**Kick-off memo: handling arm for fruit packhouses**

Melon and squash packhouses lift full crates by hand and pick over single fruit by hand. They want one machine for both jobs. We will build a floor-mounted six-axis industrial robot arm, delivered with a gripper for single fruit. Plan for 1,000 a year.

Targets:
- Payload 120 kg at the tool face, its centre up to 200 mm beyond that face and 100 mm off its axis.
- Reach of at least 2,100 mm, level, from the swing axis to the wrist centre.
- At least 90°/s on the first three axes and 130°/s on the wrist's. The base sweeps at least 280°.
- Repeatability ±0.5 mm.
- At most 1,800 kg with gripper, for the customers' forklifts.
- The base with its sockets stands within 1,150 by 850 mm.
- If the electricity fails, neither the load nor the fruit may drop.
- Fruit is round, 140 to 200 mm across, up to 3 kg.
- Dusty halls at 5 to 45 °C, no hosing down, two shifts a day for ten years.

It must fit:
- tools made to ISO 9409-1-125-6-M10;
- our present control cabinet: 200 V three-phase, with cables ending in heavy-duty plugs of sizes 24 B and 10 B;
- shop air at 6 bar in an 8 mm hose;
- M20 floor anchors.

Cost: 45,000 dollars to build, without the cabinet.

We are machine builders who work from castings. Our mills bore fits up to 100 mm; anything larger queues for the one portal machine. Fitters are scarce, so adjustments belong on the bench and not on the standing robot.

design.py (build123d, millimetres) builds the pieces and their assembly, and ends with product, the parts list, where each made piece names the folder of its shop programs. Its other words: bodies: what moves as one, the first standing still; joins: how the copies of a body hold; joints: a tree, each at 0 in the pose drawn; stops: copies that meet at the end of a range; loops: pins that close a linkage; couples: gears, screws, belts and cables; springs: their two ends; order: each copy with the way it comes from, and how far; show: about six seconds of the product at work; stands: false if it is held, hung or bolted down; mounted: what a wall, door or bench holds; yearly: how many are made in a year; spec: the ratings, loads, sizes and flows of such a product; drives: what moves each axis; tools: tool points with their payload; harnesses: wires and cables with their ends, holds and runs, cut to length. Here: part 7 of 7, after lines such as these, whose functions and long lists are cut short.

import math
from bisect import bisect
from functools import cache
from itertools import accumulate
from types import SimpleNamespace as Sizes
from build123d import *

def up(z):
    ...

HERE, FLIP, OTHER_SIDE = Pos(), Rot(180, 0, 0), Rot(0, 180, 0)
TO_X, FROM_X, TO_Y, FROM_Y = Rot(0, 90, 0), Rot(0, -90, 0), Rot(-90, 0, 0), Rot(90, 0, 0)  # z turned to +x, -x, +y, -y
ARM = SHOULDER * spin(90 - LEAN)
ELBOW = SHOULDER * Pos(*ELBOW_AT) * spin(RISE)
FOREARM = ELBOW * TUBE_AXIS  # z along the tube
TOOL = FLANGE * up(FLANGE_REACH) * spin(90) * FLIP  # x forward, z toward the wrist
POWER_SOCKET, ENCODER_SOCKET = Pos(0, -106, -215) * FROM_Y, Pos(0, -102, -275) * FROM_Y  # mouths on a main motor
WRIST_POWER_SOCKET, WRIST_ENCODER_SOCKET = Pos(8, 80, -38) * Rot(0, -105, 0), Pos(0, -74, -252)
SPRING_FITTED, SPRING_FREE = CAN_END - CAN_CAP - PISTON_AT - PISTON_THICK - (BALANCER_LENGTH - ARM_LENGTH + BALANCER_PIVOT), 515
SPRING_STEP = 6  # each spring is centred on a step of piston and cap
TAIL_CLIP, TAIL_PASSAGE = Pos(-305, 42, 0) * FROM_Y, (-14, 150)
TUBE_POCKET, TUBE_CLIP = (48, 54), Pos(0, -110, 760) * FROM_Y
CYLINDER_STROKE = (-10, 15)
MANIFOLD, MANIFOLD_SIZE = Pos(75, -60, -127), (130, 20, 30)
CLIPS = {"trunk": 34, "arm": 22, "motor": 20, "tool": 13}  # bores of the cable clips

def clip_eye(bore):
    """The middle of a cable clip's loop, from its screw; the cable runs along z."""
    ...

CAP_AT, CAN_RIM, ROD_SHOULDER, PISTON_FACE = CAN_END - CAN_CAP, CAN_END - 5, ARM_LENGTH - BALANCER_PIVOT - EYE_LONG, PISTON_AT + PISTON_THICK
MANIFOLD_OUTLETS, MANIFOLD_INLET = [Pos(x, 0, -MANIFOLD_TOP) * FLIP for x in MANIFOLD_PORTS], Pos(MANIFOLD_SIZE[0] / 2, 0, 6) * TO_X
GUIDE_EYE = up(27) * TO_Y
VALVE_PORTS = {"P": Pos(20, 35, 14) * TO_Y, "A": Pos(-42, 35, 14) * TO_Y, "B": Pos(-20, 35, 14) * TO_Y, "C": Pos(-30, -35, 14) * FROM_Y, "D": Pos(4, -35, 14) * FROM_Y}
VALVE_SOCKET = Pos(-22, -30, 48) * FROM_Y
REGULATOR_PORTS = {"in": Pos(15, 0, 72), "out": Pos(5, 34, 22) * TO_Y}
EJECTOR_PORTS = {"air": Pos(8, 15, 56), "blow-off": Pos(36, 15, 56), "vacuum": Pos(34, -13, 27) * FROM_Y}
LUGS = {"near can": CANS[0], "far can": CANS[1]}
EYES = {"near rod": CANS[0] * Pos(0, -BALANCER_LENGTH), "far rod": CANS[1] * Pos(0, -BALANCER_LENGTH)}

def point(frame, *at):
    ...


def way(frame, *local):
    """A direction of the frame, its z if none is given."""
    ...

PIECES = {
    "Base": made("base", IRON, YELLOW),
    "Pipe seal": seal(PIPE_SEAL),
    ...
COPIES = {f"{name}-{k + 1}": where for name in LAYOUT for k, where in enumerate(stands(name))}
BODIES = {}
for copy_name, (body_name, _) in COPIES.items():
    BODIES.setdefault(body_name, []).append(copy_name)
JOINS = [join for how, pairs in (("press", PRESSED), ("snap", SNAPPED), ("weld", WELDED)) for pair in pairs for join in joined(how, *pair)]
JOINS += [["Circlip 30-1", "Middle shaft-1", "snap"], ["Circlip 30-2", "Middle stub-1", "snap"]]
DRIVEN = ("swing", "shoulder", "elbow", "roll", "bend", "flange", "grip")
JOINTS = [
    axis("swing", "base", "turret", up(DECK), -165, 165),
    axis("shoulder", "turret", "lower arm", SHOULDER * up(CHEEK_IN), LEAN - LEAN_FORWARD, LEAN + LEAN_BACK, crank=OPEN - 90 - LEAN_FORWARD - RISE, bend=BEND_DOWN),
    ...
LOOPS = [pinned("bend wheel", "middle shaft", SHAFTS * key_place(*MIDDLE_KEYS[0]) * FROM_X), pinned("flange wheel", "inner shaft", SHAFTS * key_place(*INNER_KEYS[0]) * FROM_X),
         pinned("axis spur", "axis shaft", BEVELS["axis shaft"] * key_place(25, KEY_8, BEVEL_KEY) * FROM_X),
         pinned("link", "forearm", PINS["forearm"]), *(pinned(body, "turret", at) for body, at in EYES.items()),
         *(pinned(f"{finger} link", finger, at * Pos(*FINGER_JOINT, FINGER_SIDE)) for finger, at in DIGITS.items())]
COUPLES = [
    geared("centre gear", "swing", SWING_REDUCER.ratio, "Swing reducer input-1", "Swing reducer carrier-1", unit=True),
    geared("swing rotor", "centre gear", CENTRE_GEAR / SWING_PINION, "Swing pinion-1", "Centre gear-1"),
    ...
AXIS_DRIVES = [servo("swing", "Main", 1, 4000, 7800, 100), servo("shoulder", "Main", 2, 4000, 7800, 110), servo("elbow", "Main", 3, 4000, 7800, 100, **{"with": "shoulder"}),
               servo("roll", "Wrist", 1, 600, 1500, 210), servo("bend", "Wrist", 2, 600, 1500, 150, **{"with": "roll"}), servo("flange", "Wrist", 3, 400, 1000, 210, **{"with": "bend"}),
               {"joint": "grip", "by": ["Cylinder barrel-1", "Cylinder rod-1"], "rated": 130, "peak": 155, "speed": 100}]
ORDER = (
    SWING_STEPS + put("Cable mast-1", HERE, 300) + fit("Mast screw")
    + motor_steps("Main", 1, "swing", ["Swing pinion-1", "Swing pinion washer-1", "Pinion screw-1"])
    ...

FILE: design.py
# ---------------------------------------------------------------- wiring
# The controller stands in a cabinet of its own, with the servo amplifiers, the brake outputs and the stop button that cuts them. It feeds:
#   power socket   3 x 200 V, 27 A to each main motor (10 mm2) and 8 A to each wrist motor (2.5 mm2), twice that for a second; 90 V DC, 0.4 A to each brake (0.5 mm2).
#                  These are loose PTFE cores, which take the 330 degrees a metre of twist in axis 1. From the base onward they lie in closed PUR sleeves,
#                  and in conduit up to each motor, whose plug grips and seals that conduit
#   earth          to the panel and so to the base, to the lower arm, to the junction box, and through the motors' bare flanges to turret and elbow housing
#   signal socket  5 V, 0.9 A and the data pairs of six encoders (5 x 0.25, screened), through the encoder board, which adds the 6 V backup battery
#                  and takes the screens to the socket's earth contact;
#                  24 V, 0.5 A with a return of its own to the overtravel switch (3 x 0.25) and, with two outputs, to the valve board (4 x 0.25), which drives both valves (3 x 0.25)
#   air inlet      6 bar through the tap in the elbow box to regulator, valves, cylinder and vacuum ejector. With both coils off, the fingers close and the cups suck.
#                  RELEASE turns the second valve from port C, the ejector's supply, to port D, which blows into the cups' side of the non-return valve
def encoder_lines(axis):
    return ["+5V", "0V", f"SD{axis}", f"XSD{axis}", "BACKUP", "SCREEN"]


DATA_LINES = [line for k in range(1, 7) for line in encoder_lines(k)[2:4]]
SUPPLY_LINES, BATTERY_LINES = ["+5V_IN", "0V", "+24V", "COM", "RO1", "RO2", "OVERTRAVEL", "SCREEN"], ["CELLS", "0V"]
TOOL_LINES, SWITCH_LINES, VALVE_LINES = ["+24V", "COM", "RO1", "RO2"], ["+24V", "COM", "OVERTRAVEL"], ["VALVES", "OPEN", "RELEASE"]
COLOURS = ["brown", "blue", "black", "white", "grey", "violet"]
PANEL_WIRED = "Encoder board screw-1"  # the panel is still out of the base


def end(copy, local, by, **more):
    at = COPIES[copy][1] * local
    return {"on": copy, "by": by, "at": point(at), "out": way(at), "row": way(at, 1, 0, 0)} | more


def header(copy, ref, **more):
    return {"board": copy, "ref": ref, "keyed": f"sleeve marked {ref}"} | more


def bulkhead(copy, x, poles, amps, mm2):
    """The crimp contacts of one size at the back of a panel socket; the last ones are its earth contacts."""
    return end(copy, Pos(x, 0, -16) * FLIP, f"heavy-duty {poles}", on="Connector panel-1", drawn=copy, amps=amps, mm2=mm2, after=PANEL_WIRED)


def clamp(copy, kind=None, **more):
    """A clip of that kind, or a gland."""
    at = COPIES[copy][1] * (clip_eye(CLIPS[kind]) if kind else up(6.5))
    return {"by": copy, "at": point(at), "along": way(at)} | more


def closed_last(copy, kind):
    """A clip that goes round the laid harness."""
    return clamp(copy, kind, after=copy)


def breakout(frame, at, along):
    return {"at": point(frame, *at), "along": way(frame, *Vector(along).normalized())}


def led(frame, *points):
    return [point(frame, *at) for at in points]


def covered(cover, *via):
    return {"via": list(via), "cover": cover}


def cable(kind, start, finish, nets, amps, skip=0):
    cores = [[net, str(pin), str(pin), "clear" if net == "SCREEN" else colour, amps] for pin, (net, colour) in enumerate(zip(nets, COLOURS), skip + 1)]
    return {"kind": kind, "from": start, "to": finish, "cores": cores}


def motor_wires(k, contacts, skip, section, amps):
    phases = [(f"U{k}", "brown", amps), (f"V{k}", "black", amps), (f"W{k}", "grey", amps), ("PE", "green-yellow", 0)]
    brake = [(f"BRAKE{k}", "white"), (f"XBRAKE{k}", "violet")]
    return ([[net, f"{contacts}.{skip + pin}", f"motor{k}.{pin}", f"{section} mm2 PTFE 600 V {colour}", load] for pin, (net, colour, load) in enumerate(phases, 1)]
            + [[net, f"light.{10 + 2 * k + pin}", f"motor{k}.{4 + pin}", f"0.5 mm2 PTFE 600 V {colour}", 0.4] for pin, (net, colour) in enumerate(brake, 1)])


def hose(d, start, finish, colour="blue"):
    return {"kind": f"PU hose {d}x{d - 2}", "d": d, "from": start, "to": finish, "colour": colour}


def wires(nets, start, finish, skip=0):
    return [[net, f"{start}.{skip + pin}", f"{finish}.{pin}", f"AWG22 {COLOURS[(pin - 1) % 6]}", 1 if "V" in net[1:4] else 0.1] for pin, net in enumerate(nets, 1)]


def air_line(name, d, start, finish, length, *points):
    return {"name": name, "ends": {"a": end(*start, "fitting"), "b": end(*finish, "fitting")}, "runs": [["a", length, *led(TOOL, *points), "b"]], "cables": [hose(d, "a", "b")]}


def shoulder_runs(k, side):
    """From the mast through a cheek to the motor outside it."""
    mirrored = lambda *points: [[x, side * y, z] for x, y, z in points]
    return [covered("sleeve", "mast", 385, *mirrored((125, 18, 768), (195, 45, 762), (228, 80, 685)), f"cheek gland{k}", 230, *mirrored((235, 320, 655)), f"cheek{k}"),
            covered("conduit 16", f"cheek{k}", 175, *mirrored((248, 500, 735)), f"motor{k}"), [f"cheek{k}", 275, *mirrored((248, 560, 745)), f"encoder{k}"]]


MOTOR_LOOP = [(-705, -25, 128), (-738, -120, 120), (-760, -190, 175), (-745, -120, 230), (-715, -15, 222), (-665, 48, 212)]
TOOL_LOOP, TOOL_RISE = [(-690, -40, 180), (-715, -70, 205), (-670, -95, 225)], [(-470, -70, 228), (-390, -25, 234), (-305, 50, 236), (-210, 205, 255)]
FESTOON = [[530, -265, 2200], [585, -320, 2020], [660, -370, 1880], [770, -380, 1795], [895, -320, 1825], [970, -190, 1930], [975, -40, 2110],
           *led(FOREARM * TUBE_CLIP * GUIDE_EYE, (0, -20, -45), (0, 0, -15), (0, 0, 15), (0, -20, 45)),  # it slides through the guide, so the wrist draws on both loops
           [1085, -40, 2130], [1060, -130, 2000], [1100, -190, 1895], [1180, -170, 1860], [1250, -110, 1930], [1275, -65, 2080]]
ARM_HARNESS = {
    "name": "Arm", "after": "Box screw-1",
    "ends": {"power": bulkhead("Panel socket-1", -18, 14, 40, 10), "light": bulkhead("Panel socket-1", 36, 25, 10, 2.5),
             "earth": end("Earth screw-1", up(-1) * FROM_Y, "ring M6", row=[1, 0, 0], after="Earth screw-1"),
             "arm earth": end("Arm earth screw-1", up(-1) * FROM_X, "ring M6", row=way(ARM, 0, 0, -1), after="Arm earth screw-1"),
             "junction earth": end("Earth screw-2", up(-1) * FROM_X, "ring M6", row=way(ELBOW, 0, -1, 0), after="Earth screw-2"),
             "inlet": end("Air inlet-1", up(-18) * FLIP, "fitting", after=PANEL_WIRED),
             **{f"board{k}": header("Encoder board-1", f"J{k}", after=PANEL_WIRED) for k in range(1, 9)},
             **{f"motor{k}": end(f"Main motor case-{k}", POWER_SOCKET, "M40 6") for k in (2, 3)},
             **{f"encoder{k}": end(f"Main motor case-{k}", ENCODER_SOCKET, "M12 8") for k in (2, 3)},
             "motor1": end("Main motor case-1", POWER_SOCKET, "M40 6", exit=[-0.6, 0, 0.8]), "encoder1": end("Main motor case-1", ENCODER_SOCKET, "M12 8", exit=[0, 0, 1]),
             **{f"motor{k + 3}": end(f"Wrist motor case-{k}", WRIST_POWER_SOCKET, "M23 6", keyed=f"insert coding {k}", fitted_in_place=True) for k in (1, 2, 3)},
             **{f"encoder{k + 3}": end(f"Wrist motor case-{k}", WRIST_ENCODER_SOCKET, "M12 8", keyed=f"sleeve marked J{k + 3}") for k in (1, 2, 3)},
             "switch": end("Overtravel switch-1", Pos(0, -12) * FLIP, "M8 3"), "valves": header("Valve board-1", "J1", fitted_in_place=True), "tap": end("Air tap-1", Pos(-26, 0, 14) * FROM_X, "fitting")},
    "holds": {"shelf": closed_last("Trunk clip-1", "trunk"), "mast": closed_last("Trunk clip-2", "trunk"), "arm foot": closed_last("Harness clip-1", "arm"),
              "arm head": closed_last("Harness clip-2", "arm"), "tail": closed_last("Harness clip-3", "arm"), "edge": closed_last("Motor cable clip-1", "motor"),
              "junction top": clamp("Motor cable clip-2", "motor"), "junction foot": clamp("Tool cable clip-4", "tool"),
              "large gland": clamp("Large gland-1"), "small gland": clamp("Small gland-1"), "box gland": clamp("Small gland-2"),
              **{f"cheek gland{k + 1}": clamp(f"Cheek gland-{k}", after=f"Cheek gland-{k}") for k in (1, 2)},
              "cheek2": breakout(HERE, (242, -420, 685), (0, -2, 1)), "cheek3": breakout(HERE, (242, 420, 685), (0, 2, 1)),
              "junction": breakout(ELBOW, (-505, *TAIL_PASSAGE), (-1, 0, 0)), "gearbox": breakout(ELBOW, (-330, 110, 275), (1, 2, 1))},
    "runs": [covered("ties", "power", 290, "shelf"), covered("ties", "light", 275, "shelf"),
             ["power", 140, [-505, 95, 150], [-500, 130, 160], [-545, 125, 140], "earth"], ["inlet", 300, "shelf"],
             *([f"board{k}", length, "shelf"] for k, length in enumerate((170, 155, 145, 138, 135, 135, 145, 150), 1)),
             covered("sleeve", "shelf", 965, [-170, 0, 62], [-50, 0, 50], [5, 0, 100], [0, 0, 200], [0, 0, 440], [5, 0, 600], "mast"),
             covered("conduit 16", "mast", 505, [95, -5, 800], [20, -15, 860], [-90, -20, 830], [-120, -20, 750], "motor1"),
             ["mast", 320, [85, -15, 790], [15, -35, 825], [-52, -40, 785], "encoder1"],
             *shoulder_runs(2, -1), *shoulder_runs(3, 1),
             covered("sleeve", "mast", 680, *led(ARM, (0, 5, 0), (150, -15, 0)), "arm foot", 222, "arm head"), ["arm foot", 120, "arm earth"],
             ["arm foot", 380, *led(ARM, (360, -25, -15), (390, 25, -25), (330, 60, -30), (230, 40, -33)), "switch"],
             covered("sleeve", "arm head", 800, *led(ARM, (700, -65, 0), (840, -30, 0), (905, 70, 0)), "tail"),
             *(["tail", length, f"encoder{k}"] for k, length in enumerate((195, 240, 150), 4)),
             covered("sleeve", "tail", 292, *led(ELBOW, (-348, 24, 60), (-366, 16, 125), (-420, -6, 154)), "junction"),
             covered("sleeve", "junction", 130, "large gland"), ["junction", 138, "small gland"], ["junction", 105, "junction earth"],
             covered("conduit 14", "large gland", 650, *led(ELBOW, *MOTOR_LOOP), "junction top", 198, "edge", 95, "gearbox"),
             covered("conduit 10", "gearbox", 165, "motor4"), covered("conduit 10", "gearbox", 275, "motor6"),
             covered("conduit 10", "gearbox", 440, *led(ELBOW, (-325, 190, 250), (-335, 250, 150), (-330, 255, 40)), "motor5"),
             covered("grey sleeve", "small gland", 260, *led(ELBOW, *TOOL_LOOP), "junction foot", 590, *led(ELBOW, *TOOL_RISE), "box gland"),
             ["box gland", 140, "valves"], ["box gland", 158, "tap"]],
    "wires": [["PE", "power.13", "earth.1", "10 mm2 PTFE green-yellow"], ["PE", "power.14", "arm earth.1", "4 mm2 PTFE green-yellow"],
              ["PE", "light.25", "junction earth.1", "2.5 mm2 PTFE green-yellow"],
              *(wire for k in range(3) for wire in motor_wires(k + 1, "power", 4 * k, 10, 27) + motor_wires(k + 4, "light", 4 * k, 2.5, 8))],
    "cables": [*(cable("5x0.25 screened robot cable", f"board{k}", f"encoder{k}", encoder_lines(k), 0.15) for k in range(1, 7)),
               cable("4x0.25 robot cable", "board7", "valves", TOOL_LINES, 0.2), cable("3x0.25 robot cable", "board8", "switch", SWITCH_LINES, 0.05), hose(8, "inlet", "tap")]}

PANEL_HARNESS = {
    "name": "Panel", "after": PANEL_WIRED,
    "ends": {"signal": bulkhead("Signal socket-1", 0, 43, 10, 2.5), "data": header("Encoder board-1", "J9"), "supply": header("Encoder board-1", "J10")},
    "runs": [["signal", 135, "data"], ["signal", 140, "supply"]],
    "wires": [*wires(SUPPLY_LINES[:-1], "signal", "supply", len(DATA_LINES)), ["SCREEN", "signal.43", f"supply.{len(SUPPLY_LINES)}", "AWG22 green"]],
    "cables": [cable("2x0.25 twisted pair", "signal", "data", DATA_LINES[k:k + 2], 0.1, k) for k in range(0, len(DATA_LINES), 2)]}
BATTERY_HARNESS = {
    "name": "Battery", "after": PANEL_WIRED, "ends": {"cells": end("Battery case-1", FLIP, "lead"), "board": header("Encoder board-1", "J11")},
    "runs": [["cells", 85, "board"]], "wires": wires(BATTERY_LINES, "cells", "board")}
TOOL_HARNESS = {
    "name": "Tool", "after": "@hand",
    "ends": {"board": header("Valve board-1", "J2", fitted_in_place=True), "tap": end("Air tap-1", Pos(26, 0, 14) * TO_X, "fitting"),
             "valves": end("Valve island-1", VALVE_SOCKET, "M12 3"), "regulator": end("Regulator body-1", REGULATOR_PORTS["in"], "fitting")},
    "holds": {"gland": clamp("Small gland-3")} | {name: clamp(f"Tool cable clip-{k}", "tool") for k, name in enumerate(["gusset", "beam", "beam end"], 1)},
    "runs": [["board", 145, "gland"], ["tap", 150, "gland"], covered("spiral", "gland", 2200, *FESTOON, "gusset"),
             covered("spiral", "gusset", 248, *led(TOOL, (-175, -64, -72), (-130, -68, -52), (-65, -66, -53)), "beam"), ["beam", 96, "beam end"],
             ["beam end", 215, *led(TOOL, (165, -38, -40), (215, -70, -25), (222, -100, 15)), "valves"],
             ["beam end", 310, *led(TOOL, (200, -36, -36), (270, -55, -28), (303, -58, 12), (303, -15, 18)), "regulator"]],
    "cables": [cable("3x0.25 robot cable", "board", "valves", VALVE_LINES, 0.2), hose(8, "tap", "regulator")]}
CUP_LINES = [(3, 935, (130, -85, -310), (240, -160, -480), (400, -130, -545), (580, -60, -545), (625, -20, -590)),  # manifold port, length, points
             (4, 780, (140, -10, -300), (160, 120, -440), (230, 290, -530), (270, 345, -585)),
             (2, 590, (60, -50, -330), (50, -40, -490), (-30, -25, -555), (-50, -10, -600)),
             (1, 740, (45, -120, -320), (100, -220, -470), (210, -330, -545), (265, -345, -595))]
AIR_LINES = [
    air_line("Valve supply", 6, ("Regulator body-1", REGULATOR_PORTS["out"]), ("Valve island-1", VALVE_PORTS["P"]), 150, (275, 80, -42)),
    air_line("Ejector supply", 6, ("Valve island-1", VALVE_PORTS["C"]), ("Vacuum ejector-1", EJECTOR_PORTS["air"]), 150, (210, -105, -25)),
    air_line("Blow-off line", 6, ("Valve island-1", VALVE_PORTS["D"]), ("Vacuum ejector-1", EJECTOR_PORTS["blow-off"]), 150, (242, -105, -25)),
    air_line("Vacuum line", 8, ("Vacuum ejector-1", EJECTOR_PORTS["vacuum"]), ("Manifold fitting-5", up(21)), 100),
    air_line("Closing line", 4, ("Valve island-1", VALVE_PORTS["A"]), ("Cylinder fitting-1", up(16.7)), 835, (190, 75, -45), (110, 70, -115), (-10, 62, -165), (-25, 50, -260), (30, 15, -390), (120, -30, -427)),
    air_line("Opening line", 4, ("Valve island-1", VALVE_PORTS["B"]), ("Cylinder fitting-2", up(16.7)), 550, (205, 88, -45), (125, 80, -140), (110, 25, -215), (180, 0, -255), (255, 0, -262)),
    *(air_line(f"Cup line {k}", 8, (f"Manifold fitting-{port}", up(21)), (f"Cup stem-{k}", up(74)), *way_down) for k, (port, *way_down) in enumerate(CUP_LINES, 1))]
HARNESSES = [PANEL_HARNESS, BATTERY_HARNESS, ARM_HARNESS, TOOL_HARNESS, *AIR_LINES]


PICK_AND_PLACE = [(-30, -25, -10, 0, 35, 0, -10, 1.6), (-30, -25, -10, 0, 35, 0, 15, 0.5), (0, 5, -10, 0, 5, 0, 15, 1.2),
                  (60, -15, 0, 45, 55, 70, 15, 1.5), (60, -15, 0, 45, 55, 70, -10, 0.5), (0, 0, 0, 0, 0, 0, 0, 1.5)]  # axes 1 to 6, grip, seconds

product = {
    "name": "S-420iF six-axis robot with suction gripper",
    "yearly": 1000,
    "pieces": PIECES,
    "bodies": BODIES,
    "joins": JOINS,
    "joints": JOINTS,
    "loops": LOOPS,
    "couples": COUPLES,
    "stops": [{"joint": "grip", "at": at, "between": ["Cylinder rod-1", "Cylinder barrel-1"]} for at in CYLINDER_STROKE],
    "springs": [{"copy": f"{which} balancer spring-{k}", "from": [can, point(LUGS[can], 0, seat - CAP_AT, 0)], "to": [body, point(LUGS[can], 0, SPRING_FITTED - seat - CAP_AT, 0)]}
                for which, seat in (("Outer", 0), ("Inner", SPRING_STEP)) for k, (can, body) in enumerate(zip(LUGS, EYES), 1)],
    "drives": AXIS_DRIVES,
    "tools": [{"on": "Tool flange-1", "at": point(TOOL), "payload_kg": 120}],
    "harnesses": HARNESSES,
    "order": ORDER,
    "stands": False,
    "mounted": ["Base-1"],
    "spec": {"grams": 1570000,
             "volts": 200, "mates": [["Tool flange-1", "PCD 125"]],
             "flows": [{"of": "air", "bar": 1, "bore": 5, "in": point(TOOL * MANIFOLD * MANIFOLD_OUTLETS[0], 0, 0, 18),
                        "out": point(TOOL * MANIFOLD * MANIFOLD_INLET, 0, 0, 18)}]},  # from the farthest cup's port to the ejector's; the bar is below the atmosphere
    "show": [{"move": dict(zip(DRIVEN, pose)), "seconds": seconds} for *pose, seconds in PICK_AND_PLACE],
}
